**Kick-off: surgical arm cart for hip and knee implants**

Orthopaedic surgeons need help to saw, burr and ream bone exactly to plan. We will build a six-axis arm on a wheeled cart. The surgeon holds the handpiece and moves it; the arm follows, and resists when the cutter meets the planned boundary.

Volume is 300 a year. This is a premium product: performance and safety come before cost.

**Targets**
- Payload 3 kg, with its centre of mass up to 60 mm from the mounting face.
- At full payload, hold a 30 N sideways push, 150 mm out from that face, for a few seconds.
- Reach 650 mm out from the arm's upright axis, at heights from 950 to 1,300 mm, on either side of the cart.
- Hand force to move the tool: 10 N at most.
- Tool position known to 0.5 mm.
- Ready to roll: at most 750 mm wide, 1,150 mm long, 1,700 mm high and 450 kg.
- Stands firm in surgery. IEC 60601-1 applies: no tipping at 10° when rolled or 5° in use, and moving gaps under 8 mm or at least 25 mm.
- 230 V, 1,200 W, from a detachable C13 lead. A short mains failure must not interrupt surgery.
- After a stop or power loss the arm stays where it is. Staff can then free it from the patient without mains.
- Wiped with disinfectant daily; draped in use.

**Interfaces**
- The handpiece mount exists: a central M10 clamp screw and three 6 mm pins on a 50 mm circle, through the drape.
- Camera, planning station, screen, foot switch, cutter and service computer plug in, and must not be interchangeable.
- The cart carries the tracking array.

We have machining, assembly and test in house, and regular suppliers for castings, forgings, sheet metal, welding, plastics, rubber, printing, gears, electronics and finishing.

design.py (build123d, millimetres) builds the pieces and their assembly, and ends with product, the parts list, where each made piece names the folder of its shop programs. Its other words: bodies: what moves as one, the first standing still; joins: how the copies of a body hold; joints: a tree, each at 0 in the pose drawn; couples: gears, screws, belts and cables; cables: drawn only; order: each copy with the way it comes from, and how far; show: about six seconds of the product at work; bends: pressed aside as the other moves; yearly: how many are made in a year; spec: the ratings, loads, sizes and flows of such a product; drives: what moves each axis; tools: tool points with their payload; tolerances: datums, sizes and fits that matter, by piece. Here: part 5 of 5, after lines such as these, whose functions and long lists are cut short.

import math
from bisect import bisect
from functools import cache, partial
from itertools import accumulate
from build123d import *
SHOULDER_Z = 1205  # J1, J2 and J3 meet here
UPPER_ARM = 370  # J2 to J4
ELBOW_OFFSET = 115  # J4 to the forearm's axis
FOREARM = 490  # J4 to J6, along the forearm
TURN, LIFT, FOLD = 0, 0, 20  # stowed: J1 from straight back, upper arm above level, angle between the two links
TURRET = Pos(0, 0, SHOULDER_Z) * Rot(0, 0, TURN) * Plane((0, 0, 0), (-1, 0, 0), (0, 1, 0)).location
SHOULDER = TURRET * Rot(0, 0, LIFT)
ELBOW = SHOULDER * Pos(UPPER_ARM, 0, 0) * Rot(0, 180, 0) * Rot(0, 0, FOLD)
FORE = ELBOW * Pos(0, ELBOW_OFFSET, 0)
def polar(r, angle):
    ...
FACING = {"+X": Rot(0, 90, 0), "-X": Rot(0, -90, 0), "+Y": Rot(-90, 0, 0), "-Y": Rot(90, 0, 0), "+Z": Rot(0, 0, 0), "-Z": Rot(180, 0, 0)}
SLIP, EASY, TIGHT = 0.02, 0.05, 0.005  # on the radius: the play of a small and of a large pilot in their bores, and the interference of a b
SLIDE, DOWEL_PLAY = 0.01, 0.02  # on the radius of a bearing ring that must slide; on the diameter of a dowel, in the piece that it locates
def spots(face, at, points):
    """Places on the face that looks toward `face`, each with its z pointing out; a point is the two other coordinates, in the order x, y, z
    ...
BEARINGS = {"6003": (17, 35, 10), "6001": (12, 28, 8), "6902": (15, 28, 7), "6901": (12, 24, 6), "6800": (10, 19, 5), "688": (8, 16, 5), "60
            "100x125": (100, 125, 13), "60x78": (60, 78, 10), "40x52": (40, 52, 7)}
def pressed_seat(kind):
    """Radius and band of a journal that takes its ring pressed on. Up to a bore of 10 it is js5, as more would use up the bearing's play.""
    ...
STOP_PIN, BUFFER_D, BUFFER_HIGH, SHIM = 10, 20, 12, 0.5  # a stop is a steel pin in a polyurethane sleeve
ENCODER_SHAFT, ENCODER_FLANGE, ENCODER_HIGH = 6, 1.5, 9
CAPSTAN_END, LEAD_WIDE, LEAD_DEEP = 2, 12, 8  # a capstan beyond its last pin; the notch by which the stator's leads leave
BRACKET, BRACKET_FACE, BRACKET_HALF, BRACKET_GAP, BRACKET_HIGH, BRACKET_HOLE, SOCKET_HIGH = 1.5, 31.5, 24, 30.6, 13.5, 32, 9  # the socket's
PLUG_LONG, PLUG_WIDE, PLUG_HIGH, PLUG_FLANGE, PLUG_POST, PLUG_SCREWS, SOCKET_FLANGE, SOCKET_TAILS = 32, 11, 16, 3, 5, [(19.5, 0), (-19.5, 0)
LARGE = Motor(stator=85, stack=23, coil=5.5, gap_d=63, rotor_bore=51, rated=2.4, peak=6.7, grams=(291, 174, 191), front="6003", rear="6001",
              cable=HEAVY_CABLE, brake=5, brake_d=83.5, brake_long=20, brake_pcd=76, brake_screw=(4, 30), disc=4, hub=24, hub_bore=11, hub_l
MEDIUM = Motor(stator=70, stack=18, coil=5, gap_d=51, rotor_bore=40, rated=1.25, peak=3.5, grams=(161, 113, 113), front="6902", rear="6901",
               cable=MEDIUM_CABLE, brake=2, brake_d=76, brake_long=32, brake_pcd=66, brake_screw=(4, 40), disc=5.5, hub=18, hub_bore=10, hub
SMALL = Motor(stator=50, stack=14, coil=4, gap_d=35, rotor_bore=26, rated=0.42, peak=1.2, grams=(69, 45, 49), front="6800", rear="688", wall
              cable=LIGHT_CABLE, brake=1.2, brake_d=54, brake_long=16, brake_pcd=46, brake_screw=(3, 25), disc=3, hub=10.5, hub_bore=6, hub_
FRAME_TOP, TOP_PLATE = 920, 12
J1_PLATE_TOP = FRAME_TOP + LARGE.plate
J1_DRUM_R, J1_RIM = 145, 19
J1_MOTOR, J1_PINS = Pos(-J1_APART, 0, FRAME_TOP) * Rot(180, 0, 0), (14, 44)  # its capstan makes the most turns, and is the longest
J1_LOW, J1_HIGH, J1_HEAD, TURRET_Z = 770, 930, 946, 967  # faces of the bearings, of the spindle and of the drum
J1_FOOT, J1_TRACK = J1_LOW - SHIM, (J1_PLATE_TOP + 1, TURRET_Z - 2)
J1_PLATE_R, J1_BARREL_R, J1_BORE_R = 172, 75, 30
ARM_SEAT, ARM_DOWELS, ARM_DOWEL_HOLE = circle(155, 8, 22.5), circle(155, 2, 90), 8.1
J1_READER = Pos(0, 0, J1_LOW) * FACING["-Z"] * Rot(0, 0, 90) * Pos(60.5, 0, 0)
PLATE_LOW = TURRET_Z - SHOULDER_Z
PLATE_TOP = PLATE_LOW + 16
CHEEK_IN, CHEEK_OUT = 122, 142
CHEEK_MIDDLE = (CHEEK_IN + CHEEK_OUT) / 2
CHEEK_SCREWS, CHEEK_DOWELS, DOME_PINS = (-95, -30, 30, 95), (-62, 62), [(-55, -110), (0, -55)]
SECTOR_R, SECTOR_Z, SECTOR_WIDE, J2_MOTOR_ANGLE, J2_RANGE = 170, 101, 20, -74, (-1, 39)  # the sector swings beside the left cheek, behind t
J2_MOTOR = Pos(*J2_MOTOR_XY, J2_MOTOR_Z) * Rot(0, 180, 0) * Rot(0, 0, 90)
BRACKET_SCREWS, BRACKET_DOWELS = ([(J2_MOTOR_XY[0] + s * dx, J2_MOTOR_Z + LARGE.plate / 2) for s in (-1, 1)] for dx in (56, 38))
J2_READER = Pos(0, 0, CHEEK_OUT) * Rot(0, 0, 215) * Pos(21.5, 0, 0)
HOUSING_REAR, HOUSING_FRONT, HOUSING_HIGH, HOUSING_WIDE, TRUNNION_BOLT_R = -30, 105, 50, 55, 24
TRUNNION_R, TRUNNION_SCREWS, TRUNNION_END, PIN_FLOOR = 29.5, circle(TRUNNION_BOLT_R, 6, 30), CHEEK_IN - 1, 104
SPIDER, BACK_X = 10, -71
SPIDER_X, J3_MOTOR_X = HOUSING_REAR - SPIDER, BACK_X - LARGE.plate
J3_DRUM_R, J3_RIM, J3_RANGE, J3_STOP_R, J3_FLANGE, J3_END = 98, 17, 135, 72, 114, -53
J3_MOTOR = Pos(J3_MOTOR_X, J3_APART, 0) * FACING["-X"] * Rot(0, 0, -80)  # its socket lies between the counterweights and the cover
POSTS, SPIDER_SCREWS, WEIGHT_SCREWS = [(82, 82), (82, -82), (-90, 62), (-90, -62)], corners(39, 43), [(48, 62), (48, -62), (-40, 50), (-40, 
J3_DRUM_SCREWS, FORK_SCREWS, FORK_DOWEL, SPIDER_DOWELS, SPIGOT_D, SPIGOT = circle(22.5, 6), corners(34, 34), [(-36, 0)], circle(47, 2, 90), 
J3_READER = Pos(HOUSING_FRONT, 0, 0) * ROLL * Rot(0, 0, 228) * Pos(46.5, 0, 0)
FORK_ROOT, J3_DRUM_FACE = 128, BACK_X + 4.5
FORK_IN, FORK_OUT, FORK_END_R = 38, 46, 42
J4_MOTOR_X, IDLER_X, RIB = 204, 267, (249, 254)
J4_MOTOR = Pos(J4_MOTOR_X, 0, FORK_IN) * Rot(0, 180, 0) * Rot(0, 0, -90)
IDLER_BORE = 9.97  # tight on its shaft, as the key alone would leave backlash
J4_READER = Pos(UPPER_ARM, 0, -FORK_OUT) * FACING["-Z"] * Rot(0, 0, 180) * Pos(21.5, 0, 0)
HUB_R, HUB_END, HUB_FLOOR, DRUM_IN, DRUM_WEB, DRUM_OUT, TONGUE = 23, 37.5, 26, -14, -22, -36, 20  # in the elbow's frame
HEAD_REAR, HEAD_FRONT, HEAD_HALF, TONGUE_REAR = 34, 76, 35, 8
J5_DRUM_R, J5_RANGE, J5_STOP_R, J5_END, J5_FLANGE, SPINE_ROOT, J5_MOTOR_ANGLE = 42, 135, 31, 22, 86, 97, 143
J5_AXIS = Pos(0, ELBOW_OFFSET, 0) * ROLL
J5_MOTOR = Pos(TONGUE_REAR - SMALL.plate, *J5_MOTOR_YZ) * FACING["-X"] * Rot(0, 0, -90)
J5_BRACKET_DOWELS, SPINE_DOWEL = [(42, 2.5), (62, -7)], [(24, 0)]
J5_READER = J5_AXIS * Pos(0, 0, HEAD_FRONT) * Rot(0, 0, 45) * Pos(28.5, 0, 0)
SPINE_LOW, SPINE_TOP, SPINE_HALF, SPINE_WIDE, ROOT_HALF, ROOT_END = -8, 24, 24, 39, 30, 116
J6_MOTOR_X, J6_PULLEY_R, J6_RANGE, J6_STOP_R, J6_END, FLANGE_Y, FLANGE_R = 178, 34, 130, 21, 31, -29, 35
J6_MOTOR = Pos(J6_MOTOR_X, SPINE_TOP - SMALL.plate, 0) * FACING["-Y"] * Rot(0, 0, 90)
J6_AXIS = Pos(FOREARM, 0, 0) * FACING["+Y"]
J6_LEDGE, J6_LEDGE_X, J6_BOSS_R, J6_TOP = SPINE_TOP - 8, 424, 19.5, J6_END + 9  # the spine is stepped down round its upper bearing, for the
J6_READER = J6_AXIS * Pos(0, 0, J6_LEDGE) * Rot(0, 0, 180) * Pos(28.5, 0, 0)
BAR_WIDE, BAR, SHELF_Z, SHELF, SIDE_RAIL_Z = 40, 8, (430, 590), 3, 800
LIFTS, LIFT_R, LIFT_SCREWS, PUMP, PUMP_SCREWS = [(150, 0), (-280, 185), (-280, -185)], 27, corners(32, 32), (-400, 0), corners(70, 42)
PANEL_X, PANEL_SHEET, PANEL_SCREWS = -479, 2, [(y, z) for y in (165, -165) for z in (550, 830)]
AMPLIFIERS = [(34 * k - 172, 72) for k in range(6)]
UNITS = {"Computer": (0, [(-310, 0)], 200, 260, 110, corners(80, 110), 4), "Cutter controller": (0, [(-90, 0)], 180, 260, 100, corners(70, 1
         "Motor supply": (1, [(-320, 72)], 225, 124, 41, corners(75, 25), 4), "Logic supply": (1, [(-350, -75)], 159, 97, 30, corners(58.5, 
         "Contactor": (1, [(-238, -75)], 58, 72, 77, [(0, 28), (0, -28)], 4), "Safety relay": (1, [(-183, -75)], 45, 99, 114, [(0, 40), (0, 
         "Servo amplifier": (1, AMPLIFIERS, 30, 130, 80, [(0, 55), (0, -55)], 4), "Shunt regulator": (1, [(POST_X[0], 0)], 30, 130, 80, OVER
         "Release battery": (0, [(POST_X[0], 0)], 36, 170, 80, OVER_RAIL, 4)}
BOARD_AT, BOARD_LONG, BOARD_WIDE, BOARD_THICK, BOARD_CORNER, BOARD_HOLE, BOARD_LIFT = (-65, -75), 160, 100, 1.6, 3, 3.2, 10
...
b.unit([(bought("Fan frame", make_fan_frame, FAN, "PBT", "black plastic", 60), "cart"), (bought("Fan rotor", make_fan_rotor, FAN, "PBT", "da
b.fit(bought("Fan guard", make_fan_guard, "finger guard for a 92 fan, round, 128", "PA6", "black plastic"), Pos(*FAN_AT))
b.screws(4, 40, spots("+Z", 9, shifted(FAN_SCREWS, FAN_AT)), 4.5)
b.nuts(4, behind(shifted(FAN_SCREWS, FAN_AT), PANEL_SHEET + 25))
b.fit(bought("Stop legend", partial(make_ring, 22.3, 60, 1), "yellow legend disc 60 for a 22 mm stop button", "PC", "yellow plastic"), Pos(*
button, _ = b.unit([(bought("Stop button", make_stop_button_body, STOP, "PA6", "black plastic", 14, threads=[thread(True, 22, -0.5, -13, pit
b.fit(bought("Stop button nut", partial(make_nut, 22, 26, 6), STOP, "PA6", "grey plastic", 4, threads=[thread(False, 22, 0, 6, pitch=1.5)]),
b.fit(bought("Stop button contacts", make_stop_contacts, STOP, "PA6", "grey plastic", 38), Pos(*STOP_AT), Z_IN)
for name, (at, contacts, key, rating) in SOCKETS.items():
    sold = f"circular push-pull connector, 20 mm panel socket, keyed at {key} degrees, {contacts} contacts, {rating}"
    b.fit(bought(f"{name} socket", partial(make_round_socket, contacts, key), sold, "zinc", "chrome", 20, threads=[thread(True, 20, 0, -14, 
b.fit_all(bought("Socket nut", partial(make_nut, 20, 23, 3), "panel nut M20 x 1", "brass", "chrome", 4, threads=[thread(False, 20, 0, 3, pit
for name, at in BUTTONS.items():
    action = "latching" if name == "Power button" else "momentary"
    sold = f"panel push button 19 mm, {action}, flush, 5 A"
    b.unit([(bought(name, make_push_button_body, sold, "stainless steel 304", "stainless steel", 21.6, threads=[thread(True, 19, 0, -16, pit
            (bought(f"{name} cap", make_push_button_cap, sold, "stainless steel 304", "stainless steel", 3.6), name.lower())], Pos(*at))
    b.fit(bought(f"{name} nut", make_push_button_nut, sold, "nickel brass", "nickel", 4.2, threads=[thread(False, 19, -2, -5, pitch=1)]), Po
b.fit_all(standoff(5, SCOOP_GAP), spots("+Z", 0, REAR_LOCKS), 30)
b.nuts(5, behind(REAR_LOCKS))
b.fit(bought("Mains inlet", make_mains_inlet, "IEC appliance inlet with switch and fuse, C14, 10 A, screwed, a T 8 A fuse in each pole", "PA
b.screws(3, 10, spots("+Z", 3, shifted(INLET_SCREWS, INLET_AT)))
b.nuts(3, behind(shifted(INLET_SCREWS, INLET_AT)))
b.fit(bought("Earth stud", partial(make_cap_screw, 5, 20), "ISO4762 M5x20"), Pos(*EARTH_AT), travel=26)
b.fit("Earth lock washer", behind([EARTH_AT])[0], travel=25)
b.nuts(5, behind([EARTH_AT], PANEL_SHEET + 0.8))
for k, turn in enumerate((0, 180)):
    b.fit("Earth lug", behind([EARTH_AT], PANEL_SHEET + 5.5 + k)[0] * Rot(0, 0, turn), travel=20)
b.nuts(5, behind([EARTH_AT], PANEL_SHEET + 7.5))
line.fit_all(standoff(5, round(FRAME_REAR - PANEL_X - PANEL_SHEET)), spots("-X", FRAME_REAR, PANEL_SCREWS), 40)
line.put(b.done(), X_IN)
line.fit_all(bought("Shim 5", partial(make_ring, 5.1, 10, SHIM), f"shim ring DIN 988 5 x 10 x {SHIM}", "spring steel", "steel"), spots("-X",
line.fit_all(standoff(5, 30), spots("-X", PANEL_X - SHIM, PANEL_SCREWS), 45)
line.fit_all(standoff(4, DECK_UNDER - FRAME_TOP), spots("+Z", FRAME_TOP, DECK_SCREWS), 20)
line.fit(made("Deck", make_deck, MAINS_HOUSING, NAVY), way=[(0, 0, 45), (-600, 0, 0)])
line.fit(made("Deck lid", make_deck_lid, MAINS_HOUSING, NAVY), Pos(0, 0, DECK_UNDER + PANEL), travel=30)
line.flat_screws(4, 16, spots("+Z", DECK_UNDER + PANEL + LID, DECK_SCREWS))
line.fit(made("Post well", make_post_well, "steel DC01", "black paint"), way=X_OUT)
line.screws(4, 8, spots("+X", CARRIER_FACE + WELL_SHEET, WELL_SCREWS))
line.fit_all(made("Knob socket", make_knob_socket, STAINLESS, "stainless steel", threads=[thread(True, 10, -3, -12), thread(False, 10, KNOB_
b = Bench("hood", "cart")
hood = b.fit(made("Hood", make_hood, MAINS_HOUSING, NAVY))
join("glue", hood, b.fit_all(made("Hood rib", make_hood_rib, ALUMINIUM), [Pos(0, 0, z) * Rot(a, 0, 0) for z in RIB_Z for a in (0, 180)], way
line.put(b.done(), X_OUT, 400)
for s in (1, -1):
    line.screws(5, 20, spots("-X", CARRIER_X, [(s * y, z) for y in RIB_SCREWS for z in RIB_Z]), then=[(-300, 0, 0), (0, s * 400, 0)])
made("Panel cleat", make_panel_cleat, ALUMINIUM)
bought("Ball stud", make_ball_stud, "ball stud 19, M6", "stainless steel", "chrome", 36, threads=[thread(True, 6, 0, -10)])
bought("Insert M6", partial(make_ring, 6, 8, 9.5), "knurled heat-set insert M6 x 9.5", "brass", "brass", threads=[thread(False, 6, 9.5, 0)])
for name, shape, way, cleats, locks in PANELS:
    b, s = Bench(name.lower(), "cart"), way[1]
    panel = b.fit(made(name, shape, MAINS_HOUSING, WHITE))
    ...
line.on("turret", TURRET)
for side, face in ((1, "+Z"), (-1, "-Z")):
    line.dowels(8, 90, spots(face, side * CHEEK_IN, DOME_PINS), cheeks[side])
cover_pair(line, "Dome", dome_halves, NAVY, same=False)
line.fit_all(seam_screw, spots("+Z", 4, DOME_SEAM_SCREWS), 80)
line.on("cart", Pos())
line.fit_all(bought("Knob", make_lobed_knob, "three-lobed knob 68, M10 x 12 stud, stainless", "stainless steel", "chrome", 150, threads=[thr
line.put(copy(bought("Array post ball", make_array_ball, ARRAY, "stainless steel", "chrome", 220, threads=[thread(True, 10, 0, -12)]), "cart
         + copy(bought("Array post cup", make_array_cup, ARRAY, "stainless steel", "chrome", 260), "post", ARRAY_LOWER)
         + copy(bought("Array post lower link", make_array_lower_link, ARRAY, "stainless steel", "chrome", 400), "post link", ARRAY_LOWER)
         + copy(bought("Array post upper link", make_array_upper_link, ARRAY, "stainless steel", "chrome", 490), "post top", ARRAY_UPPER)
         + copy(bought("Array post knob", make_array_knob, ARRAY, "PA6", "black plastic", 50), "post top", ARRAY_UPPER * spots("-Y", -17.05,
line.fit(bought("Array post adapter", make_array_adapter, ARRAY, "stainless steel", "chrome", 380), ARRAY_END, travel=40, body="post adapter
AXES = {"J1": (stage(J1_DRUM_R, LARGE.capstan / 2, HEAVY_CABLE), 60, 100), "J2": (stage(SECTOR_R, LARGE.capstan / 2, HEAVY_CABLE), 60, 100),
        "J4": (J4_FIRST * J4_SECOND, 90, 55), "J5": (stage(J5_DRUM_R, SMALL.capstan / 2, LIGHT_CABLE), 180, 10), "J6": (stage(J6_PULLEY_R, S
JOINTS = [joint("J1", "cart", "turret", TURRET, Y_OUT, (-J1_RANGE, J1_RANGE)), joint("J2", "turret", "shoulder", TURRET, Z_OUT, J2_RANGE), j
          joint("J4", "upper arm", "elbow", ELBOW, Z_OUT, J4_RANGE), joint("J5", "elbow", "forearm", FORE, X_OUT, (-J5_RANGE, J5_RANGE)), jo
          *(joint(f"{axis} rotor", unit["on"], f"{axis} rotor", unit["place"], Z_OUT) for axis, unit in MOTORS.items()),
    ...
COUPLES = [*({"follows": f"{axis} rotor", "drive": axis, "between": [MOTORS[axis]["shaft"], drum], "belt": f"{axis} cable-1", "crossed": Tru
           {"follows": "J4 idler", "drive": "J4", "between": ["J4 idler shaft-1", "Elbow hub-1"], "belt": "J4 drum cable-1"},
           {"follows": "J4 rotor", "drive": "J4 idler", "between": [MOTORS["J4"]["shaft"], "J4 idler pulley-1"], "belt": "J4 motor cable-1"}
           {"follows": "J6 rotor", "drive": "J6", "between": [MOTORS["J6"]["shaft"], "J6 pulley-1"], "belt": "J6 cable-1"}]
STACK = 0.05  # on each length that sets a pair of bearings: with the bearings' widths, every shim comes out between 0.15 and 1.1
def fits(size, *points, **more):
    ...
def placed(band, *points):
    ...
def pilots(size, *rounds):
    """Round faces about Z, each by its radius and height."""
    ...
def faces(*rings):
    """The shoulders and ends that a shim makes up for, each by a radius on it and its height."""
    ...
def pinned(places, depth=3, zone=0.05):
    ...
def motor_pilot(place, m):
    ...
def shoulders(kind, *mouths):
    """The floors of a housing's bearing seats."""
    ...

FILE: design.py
def seats(kind, axis, *middles):
    """Housing bores along X, Y or Z."""
    return fits("JS7", *(Vector(p) + Vector(*((0, 0, 1) if axis == "X" else (1, 0, 0))) * (BEARINGS[kind][1] / 2 - TIGHT) for p in middles))


def journals(kind, *heights, sliding=()):
    r, band = pressed_seat(kind)
    return fits(band, *((r, 0, z) for z in heights)) + fits("js6", *((BEARINGS[kind][0] / 2 - SLIDE, 0, z) for z in sliding))


FITS = {"Frame top": pinned(spots("+Z", FRAME_TOP, ARM_DOWELS), zone=0.1),
        "J1 plate": pilots("H7", (J1_BARREL_R, FRAME_TOP + 6)) + motor_pilot(J1_MOTOR, LARGE) + pinned(spots("+Z", J1_PLATE_TOP, ARM_DOWELS), zone=0.1),
        "J1 barrel": seats("100x125", "Z", (0, 0, J1_LOW + 6), (0, 0, J1_HIGH - 6)) + shoulders("100x125", Pos(0, 0, J1_HIGH), Pos(0, 0, J1_LOW) * FACING["-Z"]) + pilots("h7", (J1_BARREL_R - EASY, FRAME_TOP + 5)),
        "J1 spindle": journals("100x125", J1_HIGH - 6, sliding=[J1_LOW + 6]) + faces((52, J1_HIGH), (47, J1_FOOT)) + pilots("h7", (53.8, J1_HEAD - 3)) + pilots("H7", (J1_BORE_R, J1_FOOT + 2)),
        "J1 clamp ring": pilots("h7", (J1_BORE_R - SLIP, J1_FOOT + 1.5), (54 - SLIP, J1_FOOT - 4)),
        "J1 drum": pilots("H7", (53.8 + EASY, J1_HEAD - 2)) + pilots("h7", (34 - EASY, TURRET_Z + 2)) + pilots("h8", (J1_DRUM_R, J1_HEAD)),
        "Turret plate": fits("H7", (34, PLATE_LOW + 3, 0)) + pinned(spots("+Y", PLATE_TOP, [*BRACKET_DOWELS, *((x, s * CHEEK_MIDDLE) for x in CHEEK_DOWELS for s in (1, -1))])),

        **{name: seats("6005", "Z", (0, 0, s * (CHEEK_OUT - 6))) + placed(0.05, (0, PLATE_TOP, s * (CHEEK_OUT - 6))) + shoulders("6005", *spots(face, s * CHEEK_OUT, [(0, 0)]))
           + pinned(spots("-Y", PLATE_TOP, [(x, s * CHEEK_MIDDLE) for x in CHEEK_DOWELS])) for name, s, face in (("Left cheek", 1, "+Z"), ("Right cheek", -1, "-Z"))},
        "J2 motor bracket": motor_pilot(J2_MOTOR, LARGE) + pinned(spots("-Y", PLATE_TOP, BRACKET_DOWELS)),
        "J2 pin": journals("6005", CHEEK_OUT - 6, sliding=[PIN_FLOOR + 8]) + faces((8, PIN_FLOOR + SHIM), (14, CHEEK_OUT)) + pilots("h7", (15 - SLIP, CHEEK_OUT + 4)),
        "Trunnion": pilots("H7", (12.5, PIN_FLOOR + 8)) + pilots("h6", (10 - SLIP, HOUSING_WIDE - 2), (18 - SLIP, SECTOR_Z + 8)) + faces((8, PIN_FLOOR), (15, HOUSING_WIDE), (24, SECTOR_Z)),
        "J2 sector": pilots("H7", (18, SECTOR_Z + 8)),
        "Shoulder housing": seats("60x78", "X", (HOUSING_REAR + 5, 0, 0), (HOUSING_FRONT - 5, 0, 0)) + shoulders("60x78", *spots("+X", HOUSING_FRONT, [(0, 0)]), *spots("-X", HOUSING_REAR, [(0, 0)]))
        + [fit for z in (HOUSING_WIDE, -HOUSING_WIDE) for fit in fits("H7", (10, 0, 0.95 * z)) + placed(STACK, (15, 0, z))] + pinned(spots("-X", HOUSING_REAR, SPIDER_DOWELS)),
        "J3 shaft": journals("60x78", HOUSING_FRONT - 5, sliding=[HOUSING_REAR + 5]) + faces((31.5, HOUSING_FRONT), (27.5, J3_END)) + pilots("h7", (20 - SLIP, FORK_ROOT + 1.5), (40 - SLIP, HOUSING_FRONT + 5))
        + pinned(spots("+Z", FORK_ROOT, FORK_DOWEL)),
        "J3 drum": pilots("H7", (30 + SLIP, J3_END + 10)) + faces((27.5, J3_END), (33, HOUSING_REAR - SHIM)),
        "Shoulder spider": pinned(spots("-X", SPIDER_X, SPIDER_DOWELS), zone=0.06) + pinned(spots("-X", SPIDER_X, POSTS), zone=0.08),
        "Shoulder back plate": motor_pilot(J3_MOTOR, LARGE) + pinned(spots("+X", BACK_X, POSTS), zone=0.08),
        "Counterweight": placed(0.1, (35, 0, 0)),
        "Shoulder post": fits("h7", *((SPIGOT_D / 2 - SLIP, 0, z) for z in (-3, SPIDER_X - BACK_X + 3))),
        "Upper arm fork": [fit for kind, x in (("6900", IDLER_X), ("6805", UPPER_ARM))
                           for fit in seats(kind, "Z", (x, 0, FORK_OUT - 3), (x, 0, 3 - FORK_OUT)) + shoulders(kind, Pos(x, 0, FORK_OUT), Pos(x, 0, -FORK_OUT) * FACING["-Z"])]
        + motor_pilot(J4_MOTOR, MEDIUM) + fits("H7", (FORK_ROOT + 2, 0, 20)) + pinned(spots("-X", FORK_ROOT, FORK_DOWEL)),
        "J4 idler shaft": journals("6900", FORK_OUT - 3, 3 - FORK_OUT) + faces(*((6, s * (FORK_OUT - BEARINGS["6900"][2])) for s in (1, -1))), "J4 idler pulley": pilots("H7", (IDLER_BORE / 2, FORK_OUT + 9)),
        "J4 pin": journals("6805", FORK_OUT - 3, sliding=[HUB_FLOOR + 5]) + faces((8, HUB_FLOOR + SHIM), (13.5, FORK_OUT)) + pilots("h7", (15 - SLIP, FORK_OUT + 5)),
        "Elbow hub": pilots("H7", (12.5, HUB_FLOOR + 5), (12.5, -HUB_FLOOR - 5)) + pilots("h6", (HUB_R - SLIP, 0)) + faces((8, HUB_FLOOR), (8, -HUB_FLOOR)),
        "Elbow housing": seats("40x52", "X", (HEAD_REAR + 4, ELBOW_OFFSET, 0), (HEAD_FRONT - 4, ELBOW_OFFSET, 0)) + pilots("H7", (HUB_R, 0))
        + shoulders("40x52", J5_AXIS * Pos(0, 0, HEAD_FRONT), J5_AXIS * Pos(0, 0, HEAD_REAR) * FACING["-Z"]) + pinned(spots("-X", TONGUE_REAR, J5_BRACKET_DOWELS)),
        "J5 motor bracket": motor_pilot(J5_MOTOR, SMALL) + pinned(spots("+X", TONGUE_REAR, J5_BRACKET_DOWELS)),
        "J5 shaft": journals("40x52", HEAD_FRONT - 4, sliding=[HEAD_REAR + 4]) + faces((21, HEAD_FRONT), (18.5, J5_END)) + pilots("h7", (14 - SLIP, SPINE_ROOT + 1.5), (22 - SLIP, HEAD_FRONT + 5))
        + pinned(spots("+Z", SPINE_ROOT, SPINE_DOWEL)),
        "J5 drum": pilots("H7", (20 + SLIP, J5_END + 5)) + faces((18.5, J5_END), (21.1, HEAD_REAR - SHIM)),
        "Forearm spine": seats("6804", "Y", (FOREARM, SPINE_LOW + 3, 0), (FOREARM, SPINE_TOP - 3, 0)) + shoulders("6804", J6_AXIS * Pos(0, 0, SPINE_TOP), J6_AXIS * Pos(0, 0, SPINE_LOW) * FACING["-Z"])
        + motor_pilot(J6_MOTOR, SMALL) + fits("H7", (SPINE_ROOT + 2, 0, 14)) + pinned(spots("-X", SPINE_ROOT, SPINE_DOWEL)),
        "Tool flange": journals("6804", SPINE_LOW + 3, sliding=[SPINE_TOP - 3]) + faces((11, SPINE_LOW), (8.5, J6_END)),
        "J6 pulley": pilots("H7", (10 + SLIP, J6_END - 3)) + pilots("h7", (22 - SLIP, J6_LEDGE + 4)) + faces((8.5, J6_END), (15, SPINE_TOP + SHIM))}
for size, m in (("Large", LARGE), ("Medium", MEDIUM), ("Small", SMALL)):
    front, rear = (BEARINGS[kind][1] / 2 for kind in (m.front, m.rear))
    FITS[f"{size} motor housing"] = (seats(m.front, "Z", (0, 0, 2)) + placed(0.1, (front - 0.7, 0, -1.5), (0, m.r - 2, m.top))
                                     + pilots("H7", (m.stator / 2 + 1, m.top - 1.2), (m.stator / 2 + 0.03, m.stack_z + 5)) + pilots("h6", (m.pilot / 2 - SLIP, -1.2)))
    FITS[f"{size} motor cap"] = fits("H7", (rear + SLIDE, 0, m.rear_z + 3)) + placed(0.1, (rear - 0.6, 0, m.brake_z - 1.5)) + pilots("h6", (m.stator / 2 + 1 - SLIP, m.top - 0.8))
    FITS[f"{size} motor shaft"] = (journals(m.front, 1) + journals(m.rear, m.rear_z + 2) + placed(0.1, (BEARINGS[m.rear][0] / 2 + 0.5, 0, m.rear_z))
                                   + pilots("h6", (m.rotor_bore / 2 - SLIP, m.stack_z + 5)) + pilots("h7", (m.hub_bore / 2 - 0.01, m.brake_z + 3)))
FITS["J1 motor shaft"] = FITS["Large motor shaft"]


def run(body, frame, *points, by=(0, 0, 0)):
    return [(body, Vector(xyz(frame, *(Vector(p) + Vector(by))))) for p in points]


def cable(d, finish, *runs):
    """Through the points of these runs, each passed along the mean of the ways to its neighbours."""
    points = [p for part in runs for p in part]
    ways = [(b[1] - a[1]).normalized() for a, b in zip(points, points[1:])]
    return {"d": d, "finish": finish, "through": [[body, [round(v, 2) for v in p], [round(v, 4) for v in (a + b).normalized()]] for (body, p), a, b in zip(points, ways[:1] + ways, ways + ways[-1:])]}


def laid(d, finish, *runs):
    """Straight from corner to corner of these runs, and round each in as wide a bend as fits, up to BEND."""
    bodies, points = zip(*(p for part in runs for p in part))
    legs = [b - a for a, b in zip(points, points[1:])]
    ways = [leg.normalized() for leg in legs]
    turns = [0, *((b - a).length / (b + a).length for a, b in zip(ways, ways[1:])), 0]
    room = [min(BEND, leg.length / (a + b)) for leg, a, b in zip(legs, turns, turns[1:])]
    way = [(bodies[0], points[0], ways[0])]
    for body, p, a, b, turn, r in zip(bodies[1:], points[1:], ways, ways[1:], turns[1:], map(min, room, room[1:])):
        way += [(body, p - a * r * turn, a), (body, p + (b - a).normalized() * r * (math.hypot(1, turn) - 1), (a + b).normalized()), (body, p + b * r * turn, b)]
    way.append((bodies[-1], points[-1], ways[-1]))
    way = [step for step, after in zip(way, way[1:]) if (after[1] - step[1]).length > 0.1] + way[-1:]
    return {"d": d, "finish": finish, "through": [[body, [round(v, 4) for v in p], [round(v, 5) for v in ahead]] for body, p, ahead in way]}


def cart(*points):
    return run("cart", Pos(), *points)


def terminal(name, y=0, k=0, lead=25):
    """From a unit's terminal step straight up."""
    level, centres, long, _, high, *_ = UNITS[name]
    x, y, z = centres[k][0] + long / 2 - 8.5, centres[k][1] + y, SHELF_Z[level] + SHELF + high - 4
    return cart((x, y, z), (x, y, z + lead))


def board(x, y):
    z = SHELF_Z[1] + SHELF + BOARD_LIFT + BOARD_THICK
    return cart((BOARD_AT[0] + x, BOARD_AT[1] + y, z), (BOARD_AT[0] + x, BOARD_AT[1] + y, z + 30))


def motor_leads(axis):
    """Three phases and the Hall lines through the notch, the brake's pair and the encoder's lead, side by side to the back of the socket, and all within the housing's diameter."""
    unit = MOTORS[axis]
    m, along = unit["m"], partial(run, unit["on"], unit["place"])
    low, over, tails = m.top - LEAD_DEEP + 2, m.encoder_z + ENCODER_HIGH + 3, BRACKET + SOCKET_FLANGE + SOCKET_TAILS - BRACKET_FACE
    into = lambda x, y: along((x, y, over), (x, tails, over))
    from_stator = lambda y: along((m.stator / 2 - 2, y, low), (m.r - 2, y, low), (m.r - 2, y, over))
    from_brake = lambda angle: along(*((*polar(r, angle), z) for r, z in ((m.brake_d / 2, m.encoder_z - 5), (m.r - 1, m.encoder_z - 5), (m.r - 1, over))))
    phase = 1.6 if m is SMALL else 2.2
    cores = [(phase, "brown", 12, -3.9), (phase, "black", 8.5, -1.3), (phase, "white", 5, 1.3), (1.5, "grey", -2, 3.9)]
    return [*(laid(d, f"{colour} plastic", from_stator(y), into(x, y)) for d, colour, x, y in cores),
            *(laid(1.2, f"{colour} plastic", from_brake(angle), into(x, y)) for colour, angle, x, y in (("red", 23, -4.5, 8), ("blue", 27, -6.5, 10))),
            laid(1.5, "grey plastic", along((*polar(15, 130), over - 7), (*polar(23, 130), over - 7), (-25, 2, over)), into(-10, -8))]


def at_plug(axis, x=0, y=0, lead=30):
    """Into the top of a motor's plug."""
    unit, high = MOTORS[axis], PLUG_HIGH - 5 if x or y else PLUG_HIGH
    end = Vector(x * PLUG_LONG / 2, y * PLUG_WIDE / 2, high)
    return run(unit["on"], unit["place"] * unit["m"].plug_at, end + Vector(x, y, not (x or y)) * lead, end)


def at_reader(body, place):
    return run(body, place, (26, 0, 4), (11, 0, 4))


def amplifier(axis, y, rise):
    return terminal("Servo amplifier", y, AMPLIFIER_OF[axis], rise)


def trunk(count, a, b, low):
    """So many corners of the harness, from the height low: a to the left of its middle line, and b beside its plane."""
    points = [Vector(TRUNK[0][1], low - SHOULDER_Z), *(Vector(x, y) for _, x, y in TRUNK[1:])]
    sides = [Vector(0, 0, 1).cross(q - p).normalized() for p, q in zip(points, points[1:])]
    lane = [p + (u + v) * a / (1 + u.dot(v)) for p, u, v in zip(points, sides[:1] + sides, sides)]
    return [step for (body, _, _), p in zip(TRUNK[:count], lane) for step in run(body, TURRET, (p.X, p.Y, b))]


def round_elbow(first, last, z):
    """Three quarters of a turn round the J4 pin, from the fork's face up into the elbow's ear. Its radius grows from first to last; it tightens by a quarter as the elbow opens."""
    step = (270 + FOLD) / 4
    turn = [(*polar((first + (last - first) * k / 3) / math.cos(math.radians(step / 2)), 90 - FOLD + step * (k + 0.5)), z + (67 - z) * k / 3) for k in range(4)]
    return run("upper arm", ELBOW, *turn[:2]) + run("elbow", ELBOW, *turn[2:])


def hung(x, r):
    """Over the forearm's root, from its right to its left."""
    return [(x, ELBOW_OFFSET + y, z) for z, y in (polar(r, a) for a in range(0, 181, 45))]


EARTH_LUG_X = PANEL_X + PANEL_SHEET + 6
AMPLIFIER_OF = {axis: k for k, axis in enumerate(AXES)}
BEND, POWER, SIGNAL = 45, "orange plastic", "grey plastic"
# The harness rises through J1, loops under the counterweights, climbs their slot, runs through J3 and climbs out of the fork.
TRUNK = [("cart", -12, -485), ("turret", -12, -183), ("turret", -128, -152), ("shoulder", -128, 0), ("upper arm", 156, 0), ("upper arm", 156, 68)]
on_turret, on_shoulder, on_fork = (partial(run, *link) for link in (("turret", TURRET), ("shoulder", SHOULDER), ("upper arm", SHOULDER)))
on_elbow, on_forearm = partial(run, "elbow", ELBOW), partial(run, "forearm", FORE)
HARNESS = [
    laid(8.5, POWER, amplifier("J1", -3, 63), at_plug("J1", 0, 1, 50)),
    laid(8.5, POWER, amplifier("J2", -3, 38), trunk(1, -15, -4, 725), at_plug("J2", -1)[1:]),
    laid(8.5, POWER, amplifier("J3", -3, 38), trunk(2, -7, -15, 714), on_shoulder((-140, -149, -69), (-146, -67, -88), (-142, 48, -88)), at_plug("J3", lead=33)),
    laid(8.5, POWER, amplifier("J4", -3, 42), trunk(5, 0, -5, 711), on_fork((164, 74, -6), (226, 63, -52)), at_plug("J4", -1, 0, 38)),
    laid(6.5, POWER, amplifier("J5", -3, 25), trunk(5, -3.5, 2, 727), on_fork((161, 65, 3), (211, 72, -14), (256, 66, -56), (287, 9, -56), (322, 12, -58)), round_elbow(27, 38, 59),
         on_elbow((31, 59, 63), (11, 120, 54), (-44, 148, 23)), at_plug("J5", -1, 0, 42)),
    laid(6.5, POWER, amplifier("J6", -3, 27), trunk(5, 3.5, 2, 754), on_fork((150, 72, 6), (223, 70, -5), (264, 71, -54), (292, 15, -51), (324, 19, -56)), round_elbow(34, 45, 56),
         on_elbow((41, 61, 66), (24, 127, 59), (-42, 151, 30), (-98, 144, 14), (-75, 115, 0)), on_forearm((135, -5, -3), (147, -32, -33), (220, -16, -49), (263, -27, -44)), at_plug("J6", lead=26)),
    laid(3, SIGNAL, amplifier("J1", 10, 49), cart((-99, -61, 742), (-10, -108, 762)), at_reader("cart", J1_READER)),
    laid(3, SIGNAL, amplifier("J2", 10, 58), trunk(2, -6, 15, 734), on_turret((-57, -184, 59), (-59, -182, 153), (-90, -100, 153)), at_reader("turret", TURRET * J2_READER)),
    laid(3, SIGNAL, amplifier("J3", 10, 61), trunk(2, -15, -13, 742), on_shoulder((-80, -149, -13), (-49, -122, -9), (-14, -88, -8), (40, -57, -20), (100, -66, -47)), at_reader("shoulder", SHOULDER * J3_READER)),
    laid(3, SIGNAL, amplifier("J4", 10, 28), trunk(5, 6.5, -4.5, 708), on_fork((150, 67, -1), (202, 65, -18), (237, 68, -49), (269, 40, -52), (280, -3, -48)), at_reader("upper arm", SHOULDER * J4_READER)),
    laid(3, SIGNAL, amplifier("J5", 10, 55), trunk(5, -2, 7, 742), on_fork((155, 54, 4), (188, 77, -13), (248, 64, -57), (280, 0, -57), (325, 0, -58)), round_elbow(18, 29, 58),
         on_elbow((19, 72, 70), (32, 113, 52), (49, 137, 45), (82, 150, 42)), at_reader("elbow", ELBOW * J5_READER)[1:]),
    laid(3, SIGNAL, amplifier("J6", 10, 53), trunk(5, 2, 7, 742), on_fork((148, 72, 14), (206, 79, -8), (247, 66, -61), (284, 4, -57), (325, 4, -58)), round_elbow(21.5, 32.5, 59),
         on_elbow((28, 60, 71), (14, 126, 64), (-49, 146, 41), (-88, 135, 17), (-74, 118, 4)), on_forearm((127, 1, 3), (138, -16, 26), (170, -16, 42), (220, -10, 42), (310, 19, 27), (431, 20, 29)),
         at_reader("forearm", FORE * J6_READER))]
BOARD_PLUGS = {"supply": (-73, 22), "stop": (-73, -20.54), "fan": (-58, -43), "contactor": (-42, -43), "amplifiers": (-17.46, -43), "computer": (26, -43), "cutter": (54, -43), "release": (73, -20),
               **{axis: (20 * k - 44, 43) for axis, k in AMPLIFIER_OF.items()}}


def stop_terminal(y, lead=0):
    return PANEL_X + 38, y, STOP_AT[1] + 19 + lead


def behind_panel(at, deep, pole=0):
    return run("cart", CONNECTORS, (*at, -deep), (*at, -deep - 22), by=(0, 3 * pole, 0))


# Mains, 230 V 6 A: inlet with switch and fuses in both poles, isolation transformer with inrush limiter, battery unit; from there to the computer, the logic supply and the contactor, and through the contactor to the
#   motor supply, which limits its own inrush, and the cutter controller. The power button works the battery unit's remote input: off, the computer is warned, and all outputs go dead.
# Earth: inlet, panel's stud, a screw of its own in the frame. Each 230 V cable has an earth core to its unit's case. Each motor's cable has one to its plug's hood, which bonds
#   the motor and its link; those seats are masked from the anodising.
# 48 V 12.5 A: motor supply, six amplifiers (30 A peak each), and the shunt regulator, which burns what the arm gives back above 52 V. One cable an axis, 8.5 thick with phases of 1 mm2
#   (J5 and J6: 6.5, with 0.5 mm2), has the motor's phases, earth and Hall lines, its encoder and its brake, and ends in the motor's plug; a 3 mm cable is plugged into each joint's
#   ring encoder. Both encoders take 5 V from their amplifier; EtherCAT runs from the computer through all six.
# 24 V 6.5 A: logic supply, release battery's charger, stop and brake board; from there the fan and the amplifiers' logic (1.2 A), which stays alive through a stop.
# Stop, category 1: the button's two NC contacts are the safety relay's two channels. The relay is fed through the board's watchdog, which drops when the computer's heartbeat ends. It pulls in
#   again only by the reset button, and only if the contactor's mirror contact has closed. Its instant contact makes the safe rail: the six brakes (3.5 A), the cutter's enable, and the
#   amplifiers' quick-stop input, on whose loss each stops and holds by itself. The brakes close in 50 ms; after 0.3 s two delayed contacts drop the contactor and both torque-off channels.
#   The computer reads the safe rail and the watchdog back.
# Each brake is let go by its own amplifier, once that has torque, and is then held open at half its voltage, a quarter of its heat; its pair joins the motor's cable at the amplifier's plug.
# Release, 24 V 3.5 A: release battery with its own fuse, the stop button's NO contact, release button, board. With the stop latched, all six brakes are open while the button is held, and need
#   no mains, computer, amplifier or safety relay; a second person bears the arm, which weighs up to 60 N at the tool, and lifts it off the patient.
# Cutter: it runs only while the computer closes the board's enable relay, inside the planned boundary, and the safe rail is live. The tool cable leads from its socket on the rear panel
#   to the handpiece, and is hung round the forearm when there is none. The other five sockets lead to the computer: camera, planning station, screen, foot switch and service.
# The harness is robot cable, rated for 360 degrees of twist a metre. It is tied only at the amplifiers, on the turret plate, along the fork, behind its turn round the J4 pin, and beside
#   the J6 motor. Between the ties it slides in its bushes, and has at least 390 to twist through J1, 560 through J3 and 500 through J5: 320, 240 and 270 degrees a metre.
#   Ties, and the angled plugs of the 3 mm cables, aren't drawn
CABLES = [cable(7, "black rubber", cart((PANEL_X + 32, 85, 544), (-428, 85, 532), (-430, 100, 492), (-474, 100, 440), (-445, 100, 407), (-240, 100, 407), (-110, 60, 380), (-70, 40, 352), (-70, 40, 331))),
          cable(3, "green plastic", cart((PANEL_X + 32, 85, 548), (-435, 70, 548), (-452, 34, 572), (EARTH_LUG_X + 4, 25, 578), (EARTH_LUG_X, 25, 565))),
          cable(3, "green plastic", cart((EARTH_LUG_X + 1, 25, 535), (EARTH_LUG_X + 1, 25, 520), (-474, 35, 470), (-480, 90, 250), (-485, 120, 204)), run("cart", FRAME_LUG, (0, 14, 1.5))),
          cable(7, "black rubber", cart((-70, -40, 331), (-70, -40, 352), (-130, -40, 375), (-210, -40, 360), (-235, -40, 360))),
          *(cable(6, "black rubber", cart((-235, y, 380), (-215, y, 380), (-200, 1.5 * y, 400), (-200, math.copysign(158, y), 425), (-200, math.copysign(158, y), z), over), terminal(name, end, lead=20)[::-1])
            for name, y, z, over, end in (("Computer", 60, 540, (-210, 130, 572), 101), ("Contactor", -60, 660, (-214, -130, 702), -26), ("Logic supply", -80, 620, (-250, -138, 662), -25.5))),
          cable(6, "black rubber", terminal("Contactor", 26), cart((-217, 0, 712), (-216, 70, 700)), terminal("Motor supply", 26)[::-1]),
          cable(6, "black rubber", terminal("Contactor", -13), cart((-212, -122, 720), (-188, -158, 680), (-170, -158, 590), (-60, -130, 566)), terminal("Cutter controller", -94, lead=15)[::-1]),
          cable(8, "red plastic", terminal("Motor supply", -39), cart((-204, 26, 712)), terminal("Servo amplifier", -55)[::-1]),
          *(cable(d, finish, terminal("Servo amplifier", y, k, 8), cart((AMPLIFIERS[k][0] + 23.5, AMPLIFIERS[k][1] + y, 696)), terminal("Servo amplifier", y, k + 1, 8)[::-1])
            for k in range(5) for d, finish, y in ((5, "red plastic", -42), (4, "yellow plastic", 23), (4, "green plastic", 49))),
          cable(4, "green plastic", terminal("Computer", 75, lead=15), cart((-195, 135, 574), (-183, 158, 600), (-175, 156, 690)), terminal("Servo amplifier", 36)[::-1]),
          cable(4, "grey plastic", terminal("Computer", -80, lead=15), cart((-150, -140, 570), (-100, -158, 595), (-50, -150, 645)), board(*BOARD_PLUGS["computer"])[::-1]),
          cable(4, "green plastic", terminal("Computer", -93, lead=15), cart((-180, -88, 568), (-40, -72, 562)), terminal("Cutter controller", -68, lead=15)[::-1]),
          cable(3, "yellow plastic", board(*BOARD_PLUGS["cutter"]), cart((-11, -150, 645), (-11, -158, 595), (-10, -135, 568)), terminal("Cutter controller", -107, lead=15)[::-1]),
          cable(5, "red plastic", terminal("Logic supply", 26.5), cart((-262, -20, 676), (-190, -11, 680), (-146, -24, 668)), board(*BOARD_PLUGS["supply"])[::-1]),
          cable(3, "grey plastic", terminal("Contactor", 0), cart((-205, -110, 724), (-150, -128, 716)), board(*BOARD_PLUGS["contactor"])[::-1]),
          cable(3, "yellow plastic", terminal("Contactor", 13), cart((-200, -62, 730)), terminal("Safety relay", 12.5, lead=15)[::-1]),
          cable(4, "yellow plastic", cart(stop_terminal(-10), stop_terminal(-10, 14), (-415, -20, 668), (-300, -70, 715), (-205, -86, 738)), terminal("Safety relay", -13.5, lead=20)[::-1]),
          *(cable(2, "yellow plastic", behind_panel(BUTTONS["Reset button"], 37, s), cart((-300, -106, 735 + 2 * s), (-205, -102, 740 + 2 * s)), terminal("Safety relay", y, lead=20)[::-1]) for s, y in ((1, -26.5), (-1, -39.5))),
          cable(5, "yellow plastic", terminal("Safety relay", -0.5, lead=12), cart((-158, -82, 730), (-140, -91, 705)), board(*BOARD_PLUGS["stop"])[::-1]),
          cable(3, "yellow plastic", terminal("Safety relay", 38.5, lead=12), cart((-172, -10, 730), (-166, 34, 712)), terminal("Servo amplifier", -29, lead=18)[::-1]),
          cable(4, "yellow plastic", board(*BOARD_PLUGS["amplifiers"]), cart((-100, -70, 690), (-146, 10, 728), (-150, 80, 716)), terminal("Servo amplifier", 23, lead=20)[::-1]),
          cable(3, "black rubber", cart((PANEL_X + 15, -FAN_SIDE / 2, 690), (PANEL_X + 22, -62, 688), (-400, -100, 690), (-300, -130, 695), (-180, -138, 690), (-132, -124, 672)), board(*BOARD_PLUGS["fan"])[::-1]),
          *(cable(2, "grey plastic", behind_panel(BUTTONS["Power button"], 37, s), run("cart", Pos(3 * s, 0, 0), (-405, 140, 690), (-385, 160, 600), (-380, 160, 440), (-380, 158, 385), (-380, 135, 370))) for s in (1, -1)),
          laid(5, "red plastic", terminal("Servo amplifier", -55, 5), terminal("Shunt regulator", 23)[::-1]),
          cable(3, "red plastic", terminal("Logic supply", 0.5), cart((-272, -130, 668), (-255, -164, 630), (-225, -166, 566), (-20, -140, 552), (40, -66, 548)), terminal("Release battery", -62, lead=15)[::-1]),
          cable(4, "red plastic", terminal("Release battery", 68, lead=15), cart((30, 80, 552), (-20, 140, 556), (-280, 166, 570), (-310, 162, 620), (-340, 120, 662), (-415, 22, 664), stop_terminal(10, 14), stop_terminal(10))),
          cable(4, "red plastic", cart(stop_terminal(0), stop_terminal(0, 14), (-425, 14, 682), (-400, 80, 760)), behind_panel(BUTTONS["Release button"], 37, -1)[::-1]),
          cable(4, "red plastic", behind_panel(BUTTONS["Release button"], 37, 1), cart((-380, 60, 796), (-250, -118, 775), (-60, -135, 705)), board(*BOARD_PLUGS["release"])[::-1]),
          cable(3, "grey plastic", cart((-235, 100, 370), (-218, 104, 370), (-212, 150, 395), (-214, 158, 440), (-214, 158, 540), (-217, 124, 574)), terminal("Computer", 88, lead=20)[::-1]),
          *(cable(5, "grey plastic", terminal("Computer", end, lead=14), cart((-250, end, 568), (-340, -110, 568), (-362, -158, 590), (-375, -150, 660), *over), behind_panel(SOCKET_AT[name], 14)[::-1])
            for name, end, over in zip(("Camera", "Planning station", "Screen", "Foot switch"), (-15, -28, -41, -54), ([(-400, -40, 810)], [(-400, -70, 810)], [(-400, -100, 810)], [(-410, -110, 672)]))),
          cable(5, "grey plastic", terminal("Computer", -67, lead=12), cart((-245, -70, 563), (-400, -85, 560)), behind_panel(SOCKET_AT["Service"], 14)[::-1]),
          *(cable(3, "grey plastic", board(*BOARD_PLUGS[axis]), cart((AMPLIFIERS[k][0] + 12, 0, 690), (AMPLIFIERS[k][0], 40, 705)), terminal("Servo amplifier", -16, k, 15)[::-1]) for axis, k in AMPLIFIER_OF.items()),
          cable(6, "black rubber", terminal("Cutter controller", -50, lead=15), cart((-60, -110, 572), (-200, -152, 572), (-270, -162, 600), (-380, -140, 800), (-410, -60, 862)), behind_panel(SOCKET_AT["Cutter"], 14)[::-1]),
          *HARNESS, *(lead for axis in MOTORS for lead in motor_leads(axis)),
          *(cable(8, "black rubber", cart(*way)) for way in ([(PUMP[0] + 80, 0, 112), (-100, 0, 112), (LIFTS[0][0] - LIFT_R, 0, 112)], *([(PUMP[0] + 80, s * 18, 112), (-290, s * 30, 112), (LIFTS[1][0], s * 80, 112), (LIFTS[1][0], s * (LIFTS[1][1] - LIFT_R), 112)] for s in (1, -1)))),
          cable(8, "black rubber", cart((PANEL_X - 3, 85, 544), (-540, 85, 540), (-600, 88, 430), (-635, 95, 250), (-640, 110, 60), (-640, 170, 4), (-640, 260, 4))),
          cable(9, "black rubber", run("cart", CONNECTORS, (*SOCKET_AT["Cutter"], 9)), cart((-540, -36, 874), (-584, -50, 935), (-540, -66, 1010), (-450, -88, 1130)),
                run("elbow", ELBOW, (92, 20, 92), *hung(92, 63), (96, 40, -90), (104, -10, -94), (112, 40, -90), *hung(104, 66)[::-1], (106, 30, 92), (98, -40, 98)))]

if __name__ == "__main__":
    assembly = Compound(children=[
        *copies("Shim"),  # Shim
        *copies("Seam screw"),  # Seam screw
        *copies("Base plate"),  # Base plate
        *copies("Lift cylinder"),  # Lift cylinder
        *copies("Lift ram"),  # Lift ram
        *copies("Lift foot"),  # Lift foot
        *copies("Foot pad"),  # Foot pad
        *copies("Screw M8x20"),  # Screw M8x20
        *copies("Standoff M5x50"),  # Standoff M5x50
        *copies("Skirt"),  # Skirt
        *copies("Screw M5x12"),  # Screw M5x12
        *copies("Castor stem"),  # Castor stem
        *copies("Castor body"),  # Castor body
        *copies("Castor wheel"),  # Castor wheel
        *copies("Castor tyre"),  # Castor tyre
        *copies("Lift pump"),  # Lift pump
        *copies("Lift pedal"),  # Lift pedal
        *copies("Transformer"),  # Transformer
        *copies("Battery unit"),  # Battery unit
        *copies("Screw M8x16"),  # Screw M8x16
        *copies("Frame foot"),  # Frame foot
        *copies("Front post"),  # Front post
        *copies("Rear post"),  # Rear post
        *copies("Shelf rail"),  # Shelf rail
        *copies("Side rail"),  # Side rail
        *copies("Frame stub"),  # Frame stub
        *copies("Front carrier"),  # Front carrier
        *copies("Frame top"),  # Frame top
        *copies("Screw M10x25"),  # Screw M10x25
        *copies("Dowel 6x12"),  # Dowel 6x12
        *copies("Earth lock washer"),  # Earth lock washer
        *copies("Earth lug"),  # Earth lug
        *copies("Screw M5x10"),  # Screw M5x10
        *copies("Lower shelf"),  # Lower shelf
        *copies("Computer"),  # Computer
        *copies("Screw M4x8"),  # Screw M4x8
        *copies("Cutter controller"),  # Cutter controller
        *copies("Release battery"),  # Release battery
        *copies("Upper shelf"),  # Upper shelf
        *copies("Motor supply"),  # Motor supply
        *copies("Logic supply"),  # Logic supply
        *copies("Screw M3x6"),  # Screw M3x6
        *copies("Contactor"),  # Contactor
        *copies("Safety relay"),  # Safety relay
        *copies("Servo amplifier"),  # Servo amplifier
        *copies("Shunt regulator"),  # Shunt regulator
        *copies("Standoff M3x10"),  # Standoff M3x10
        *copies("Nut M3"),  # Nut M3
        *copies("Stop and brake board"),  # Stop and brake board
        *copies("J1 barrel"),  # J1 barrel
        *copies("Bearing 100x125 inner"),  # Bearing 100x125 inner
        *copies("Bearing 100x125 outer"),  # Bearing 100x125 outer
        *copies("J1 spindle"),  # J1 spindle
        *copies("Shim 100"),  # Shim 100
        *copies("J1 clamp ring"),  # J1 clamp ring
        *copies("Screw M5x16"),  # Screw M5x16
        *copies("Encoder ring 120"),  # Encoder ring 120
        *copies("Cable bush 54"),  # Cable bush 54
        *copies("Encoder reader"),  # Encoder reader
        *copies("Screw M3x10"),  # Screw M3x10
        *copies("J1 plate"),  # J1 plate
        *copies("Screw M6x20"),  # Screw M6x20
        *copies("Stop buffer"),  # Stop buffer
        *copies("Dowel 10x24"),  # Dowel 10x24
        *copies("Dowel 10x22"),  # Dowel 10x22
        *copies("Large motor housing"),  # Large motor housing
        *copies("Bearing 6003 inner"),  # Bearing 6003 inner
        *copies("Bearing 6003 outer"),  # Bearing 6003 outer
        *copies("Large stator"),  # Large stator
        *copies("Large windings"),  # Large windings
        *copies("J1 motor shaft"),  # J1 motor shaft
        *copies("Large rotor"),  # Large rotor
        *copies("Bearing 6001 inner"),  # Bearing 6001 inner
        *copies("Bearing 6001 outer"),  # Bearing 6001 outer
        *copies("Large motor cap"),  # Large motor cap
        *copies("Wave washer 28"),  # Wave washer 28
        *copies("Key 4x10"),  # Key 4x10
        *copies("Large brake"),  # Large brake
        *copies("Large brake disc"),  # Large brake disc
        *copies("Large motor encoder"),  # Large motor encoder
        *copies("Large encoder disc"),  # Large encoder disc
        *copies("Large socket bracket"),  # Large socket bracket
        *copies("Screw M4x30"),  # Screw M4x30
        *copies("Motor socket"),  # Motor socket
        *copies("Standoff M3x5"),  # Standoff M3x5
        *copies("Dowel 8x16"),  # Dowel 8x16
        *copies("Diamond pin 8x16"),  # Diamond pin 8x16
        *copies("Motor plug"),  # Motor plug
        *copies("J1 drum"),  # J1 drum
        *copies("Hardened dowel 8x30"),  # Hardened dowel 8x30
        *copies("J1 cable"),  # J1 cable
        *copies("Cable tensioner M4"),  # Cable tensioner M4
        *copies("Turret plate"),  # Turret plate
        *copies("Dowel 6x16"),  # Dowel 6x16
        *copies("Diamond pin 6x16"),  # Diamond pin 6x16
        *copies("Left cheek"),  # Left cheek
        *copies("Screw M8x25"),  # Screw M8x25
        *copies("Right cheek"),  # Right cheek
        *copies("Screw M8x50"),  # Screw M8x50
        *copies("J2 motor bracket"),  # J2 motor bracket
        *copies("Large motor shaft"),  # Large motor shaft
        *copies("Screw M6x30"),  # Screw M6x30
        *copies("J3 shaft"),  # J3 shaft
        *copies("Upper arm fork"),  # Upper arm fork
        *copies("Encoder ring 92"),  # Encoder ring 92
        *copies("Medium motor housing"),  # Medium motor housing
        *copies("Bearing 6902 inner"),  # Bearing 6902 inner
        *copies("Bearing 6902 outer"),  # Bearing 6902 outer

        *copies("Medium stator"),  # Medium stator
        *copies("Medium windings"),  # Medium windings
        *copies("Medium motor shaft"),  # Medium motor shaft
        *copies("Medium rotor"),  # Medium rotor
        *copies("Bearing 6901 inner"),  # Bearing 6901 inner
        *copies("Bearing 6901 outer"),  # Bearing 6901 outer
        *copies("Medium motor cap"),  # Medium motor cap
        *copies("Wave washer 24"),  # Wave washer 24
        *copies("Key 3x10"),  # Key 3x10
        *copies("Medium brake"),  # Medium brake
        *copies("Medium brake disc"),  # Medium brake disc
        *copies("Medium motor encoder"),  # Medium motor encoder
        *copies("Medium encoder disc"),  # Medium encoder disc
        *copies("Medium socket bracket"),  # Medium socket bracket
        *copies("Screw M4x40"),  # Screw M4x40
        *copies("Screw M4x10"),  # Screw M4x10
        *copies("J4 idler shaft"),  # J4 idler shaft
        *copies("Bearing 6900 inner"),  # Bearing 6900 inner
        *copies("Bearing 6900 outer"),  # Bearing 6900 outer
        *copies("J4 idler pulley"),  # J4 idler pulley
        *copies("End washer"),  # End washer
        *copies("Screw M3x8"),  # Screw M3x8
        *copies("J4 motor cable"),  # J4 motor cable
        *copies("Cable tensioner M3"),  # Cable tensioner M3
        *copies("Fork web"),  # Fork web
        *copies("Flat screw M3x8"),  # Flat screw M3x8
        *copies("J3 drum"),  # J3 drum
        *copies("Hardened dowel 8x24"),  # Hardened dowel 8x24
        *copies("Cable bush 30"),  # Cable bush 30
        *copies("Shoulder back plate"),  # Shoulder back plate
        *copies("Shoulder housing"),  # Shoulder housing
        *copies("Trunnion"),  # Trunnion
        *copies("Screw M5x55"),  # Screw M5x55
        *copies("Bearing 60x78 inner"),  # Bearing 60x78 inner
        *copies("Bearing 60x78 outer"),  # Bearing 60x78 outer
        *copies("Shim 60"),  # Shim 60
        *copies("Shoulder spider"),  # Shoulder spider
        *copies("Dowel 10x20"),  # Dowel 10x20
        *copies("Screw M5x20"),  # Screw M5x20
        *copies("Shoulder post"),  # Shoulder post
        *copies("Thick washer M6"),  # Thick washer M6
        *copies("Screw M6x70"),  # Screw M6x70
        *copies("Nut M6"),  # Nut M6
        *copies("J3 cable"),  # J3 cable
        *copies("Counterweight"),  # Counterweight
        *copies("Washer M8"),  # Washer M8
        *copies("Screw M8x110"),  # Screw M8x110
        *copies("Chin cover left"),  # Chin cover left
        *copies("Chin cover right"),  # Chin cover right
        *copies("J2 sector"),  # J2 sector
        *copies("Screw M5x70"),  # Screw M5x70
        *copies("Hardened dowel 6x60"),  # Hardened dowel 6x60
        *copies("Sector pad"),  # Sector pad
        *copies("J2 pin"),  # J2 pin
        *copies("Bearing 6005 inner"),  # Bearing 6005 inner
        *copies("Bearing 6005 outer"),  # Bearing 6005 outer
        *copies("Screw M8x60"),  # Screw M8x60
        *copies("Encoder ring 42"),  # Encoder ring 42
        *copies("Dowel 16x40"),  # Dowel 16x40
        *copies("J2 cable"),  # J2 cable
        *copies("Shoulder cover left"),  # Shoulder cover left
        *copies("Shoulder cover right"),  # Shoulder cover right
        *copies("J6 pulley"),  # J6 pulley
        *copies("Encoder ring 56"),  # Encoder ring 56
        *copies("J5 shaft"),  # J5 shaft
        *copies("Hardened dowel 4x12"),  # Hardened dowel 4x12
        *copies("Forearm spine"),  # Forearm spine
        *copies("Spine lid"),  # Spine lid
        *copies("Small motor housing"),  # Small motor housing
        *copies("Bearing 6800 inner"),  # Bearing 6800 inner
        *copies("Bearing 6800 outer"),  # Bearing 6800 outer
        *copies("Small stator"),  # Small stator
        *copies("Small windings"),  # Small windings
        *copies("Small motor shaft"),  # Small motor shaft
        *copies("Small rotor"),  # Small rotor
        *copies("Bearing 688 inner"),  # Bearing 688 inner
        *copies("Bearing 688 outer"),  # Bearing 688 outer
        *copies("Small motor cap"),  # Small motor cap
        *copies("Wave washer 16"),  # Wave washer 16
        *copies("Key 2x6"),  # Key 2x6
        *copies("Small brake"),  # Small brake
        *copies("Small brake disc"),  # Small brake disc
        *copies("Small motor encoder"),  # Small motor encoder
        *copies("Small encoder disc"),  # Small encoder disc
        *copies("Small socket bracket"),  # Small socket bracket
        *copies("Screw M3x25"),  # Screw M3x25
        *copies("Bearing 6804 inner"),  # Bearing 6804 inner
        *copies("Bearing 6804 outer"),  # Bearing 6804 outer
        *copies("Tool flange"),  # Tool flange
        *copies("Shim 20"),  # Shim 20
        *copies("Screw M3x12"),  # Screw M3x12
        *copies("J6 cable"),  # J6 cable
        *copies("J5 drum"),  # J5 drum
        *copies("Cable bush 20"),  # Cable bush 20
        *copies("J5 motor bracket"),  # J5 motor bracket
        *copies("Elbow housing"),  # Elbow housing
        *copies("Elbow hub"),  # Elbow hub
        *copies("Hardened dowel 6x16"),  # Hardened dowel 6x16
        *copies("Bearing 40x52 inner"),  # Bearing 40x52 inner
        *copies("Bearing 40x52 outer"),  # Bearing 40x52 outer
        *copies("Hardened dowel 4x14"),  # Hardened dowel 4x14
        *copies("Dowel 6x30"),  # Dowel 6x30
        *copies("Diamond pin 4x12"),  # Diamond pin 4x12
        *copies("Shim 40"),  # Shim 40
        *copies("Screw M4x16"),  # Screw M4x16
        *copies("Screw M4x14"),  # Screw M4x14
        *copies("J5 cable"),  # J5 cable
        *copies("J4 pin"),  # J4 pin
        *copies("Bearing 6805 inner"),  # Bearing 6805 inner
        *copies("Bearing 6805 outer"),  # Bearing 6805 outer
        *copies("Screw M5x30"),  # Screw M5x30
        *copies("J4 drum cable"),  # J4 drum cable
        *copies("Cable tensioner M5"),  # Cable tensioner M5
        *copies("Front bellows"),  # Front bellows
        *copies("Rear bellows"),  # Rear bellows
        *copies("Upper arm cover left"),  # Upper arm cover left
        *copies("Upper arm cover right"),  # Upper arm cover right
        *copies("Forearm cover right"),  # Forearm cover right
        *copies("Forearm cover left"),  # Forearm cover left
        *copies("Elbow cover right"),  # Elbow cover right
        *copies("Elbow cover left"),  # Elbow cover left
        *copies("Elbow cap"),  # Elbow cap
        *copies("Liner web"),  # Liner web
        *copies("Slot liner"),  # Slot liner
        *copies("Handle"),  # Handle
        *copies("Handle foot"),  # Handle foot
        *copies("Tube plug"),  # Tube plug
        *copies("Screw M6x16"),  # Screw M6x16
        *copies("Connector panel"),  # Connector panel
        *copies("Fan frame"),  # Fan frame
        *copies("Fan rotor"),  # Fan rotor
        *copies("Fan guard"),  # Fan guard
        *copies("Nut M4"),  # Nut M4
        *copies("Stop legend"),  # Stop legend
        *copies("Stop button"),  # Stop button
        *copies("Stop button head"),  # Stop button head
        *copies("Stop button nut"),  # Stop button nut
        *copies("Stop button contacts"),  # Stop button contacts
        *copies("Camera socket"),  # Camera socket
        *copies("Planning station socket"),  # Planning station socket
        *copies("Screen socket"),  # Screen socket
        *copies("Cutter socket"),  # Cutter socket
        *copies("Foot switch socket"),  # Foot switch socket
        *copies("Service socket"),  # Service socket
        *copies("Socket nut"),  # Socket nut
        *copies("Power button"),  # Power button
        *copies("Power button cap"),  # Power button cap
        *copies("Power button nut"),  # Power button nut
        *copies("Reset button"),  # Reset button
        *copies("Reset button cap"),  # Reset button cap
        *copies("Reset button nut"),  # Reset button nut
        *copies("Release button"),  # Release button
        *copies("Release button cap"),  # Release button cap
        *copies("Release button nut"),  # Release button nut
        *copies("Standoff M5x10"),  # Standoff M5x10
        *copies("Nut M5"),  # Nut M5
        *copies("Mains inlet"),  # Mains inlet
        *copies("Earth stud"),  # Earth stud
        *copies("Standoff M5x30"),  # Standoff M5x30
        *copies("Shim 5"),  # Shim 5
        *copies("Standoff M5x12"),  # Standoff M5x12
        *copies("Standoff M4x33"),  # Standoff M4x33
        *copies("Deck"),  # Deck
        *copies("Deck lid"),  # Deck lid
        *copies("Flat screw M4x16"),  # Flat screw M4x16
        *copies("Post well"),  # Post well
        *copies("Knob socket"),  # Knob socket
        *copies("Hood"),  # Hood
        *copies("Hood rib"),  # Hood rib
        *copies("Panel cleat"),  # Panel cleat
        *copies("Ball stud"),  # Ball stud
        *copies("Insert M6"),  # Insert M6
        *copies("Front panel"),  # Front panel
        *copies("Screw M6x40"),  # Screw M6x40
        *copies("Rear panel"),  # Rear panel
        *copies("Left panel"),  # Left panel
        *copies("Left pocket"),  # Left pocket
        *copies("Stud plate"),  # Stud plate
        *copies("Right panel"),  # Right panel
        *copies("Right pocket"),  # Right pocket
        *copies("Dowel 8x90"),  # Dowel 8x90
        *copies("Dome left"),  # Dome left
        *copies("Dome right"),  # Dome right
        *copies("Knob"),  # Knob
        *copies("Array post ball"),  # Array post ball
        *copies("Array post cup"),  # Array post cup
        *copies("Array post lower link"),  # Array post lower link
        *copies("Array post upper link"),  # Array post upper link
        *copies("Array post knob"),  # Array post knob
        *copies("Array post adapter"),  # Array post adapter
    ])

product = {
    "name": "Orthopaedic surgical robot arm cart", "yearly": 300, "pieces": PIECES, "bodies": BODIES, "joins": JOINS, "joints": JOINTS, "couples": COUPLES, "order": ORDER,
    "drives": [{"joint": axis, "by": MOTORS[axis]["by"], "rated": round(0.95 * ratio * MOTORS[axis]["m"].rated, 1), "peak": peak, "speed": speed, "brake": True} for axis, (ratio, speed, peak) in AXES.items()],
    "tools": [{"on": "Tool flange-1", "at": xyz(FORE * J6_AXIS, 0, 0, FLANGE_Y), "payload_kg": 3}],
    "bends": [[f"{bellows} bellows-1", f"{link} cover {side}-1"] for bellows, link in (("Rear", "Upper arm"), ("Front", "Elbow")) for side in ("left", "right")],
    "tolerances": {name: {"general": "ISO 2768-mK", "features": features} for name, features in FITS.items()} | {"together": [["Tool flange", "J6 pulley"], ["Shoulder housing", "Trunnion"], ["Trunnion", "J2 sector"], ["Elbow housing", "Elbow hub"]]},
    "cables": CABLES,
    "show": [{"move": {"J2": 30, "J4": 60}, "seconds": 1.3}, {"move": {"J1": -70, "J3": 75, "J5": -70, "J6": 40}, "seconds": 1.6}, {"move": {"J4": 80, "J2": 22, "J6": -35}, "seconds": 0.9},
             {"move": {"J4": 62, "J5": -45, "J6": 30}, "seconds": 0.8}, {"move": {"J1": 0, "J2": 0, "J3": 0, "J4": 0, "J5": 0, "J6": 0}, "seconds": 1.8}],
    "spec": {"grams": 395000, "size": [None, 580, None], "volts": 230, "watts": 1200},
}
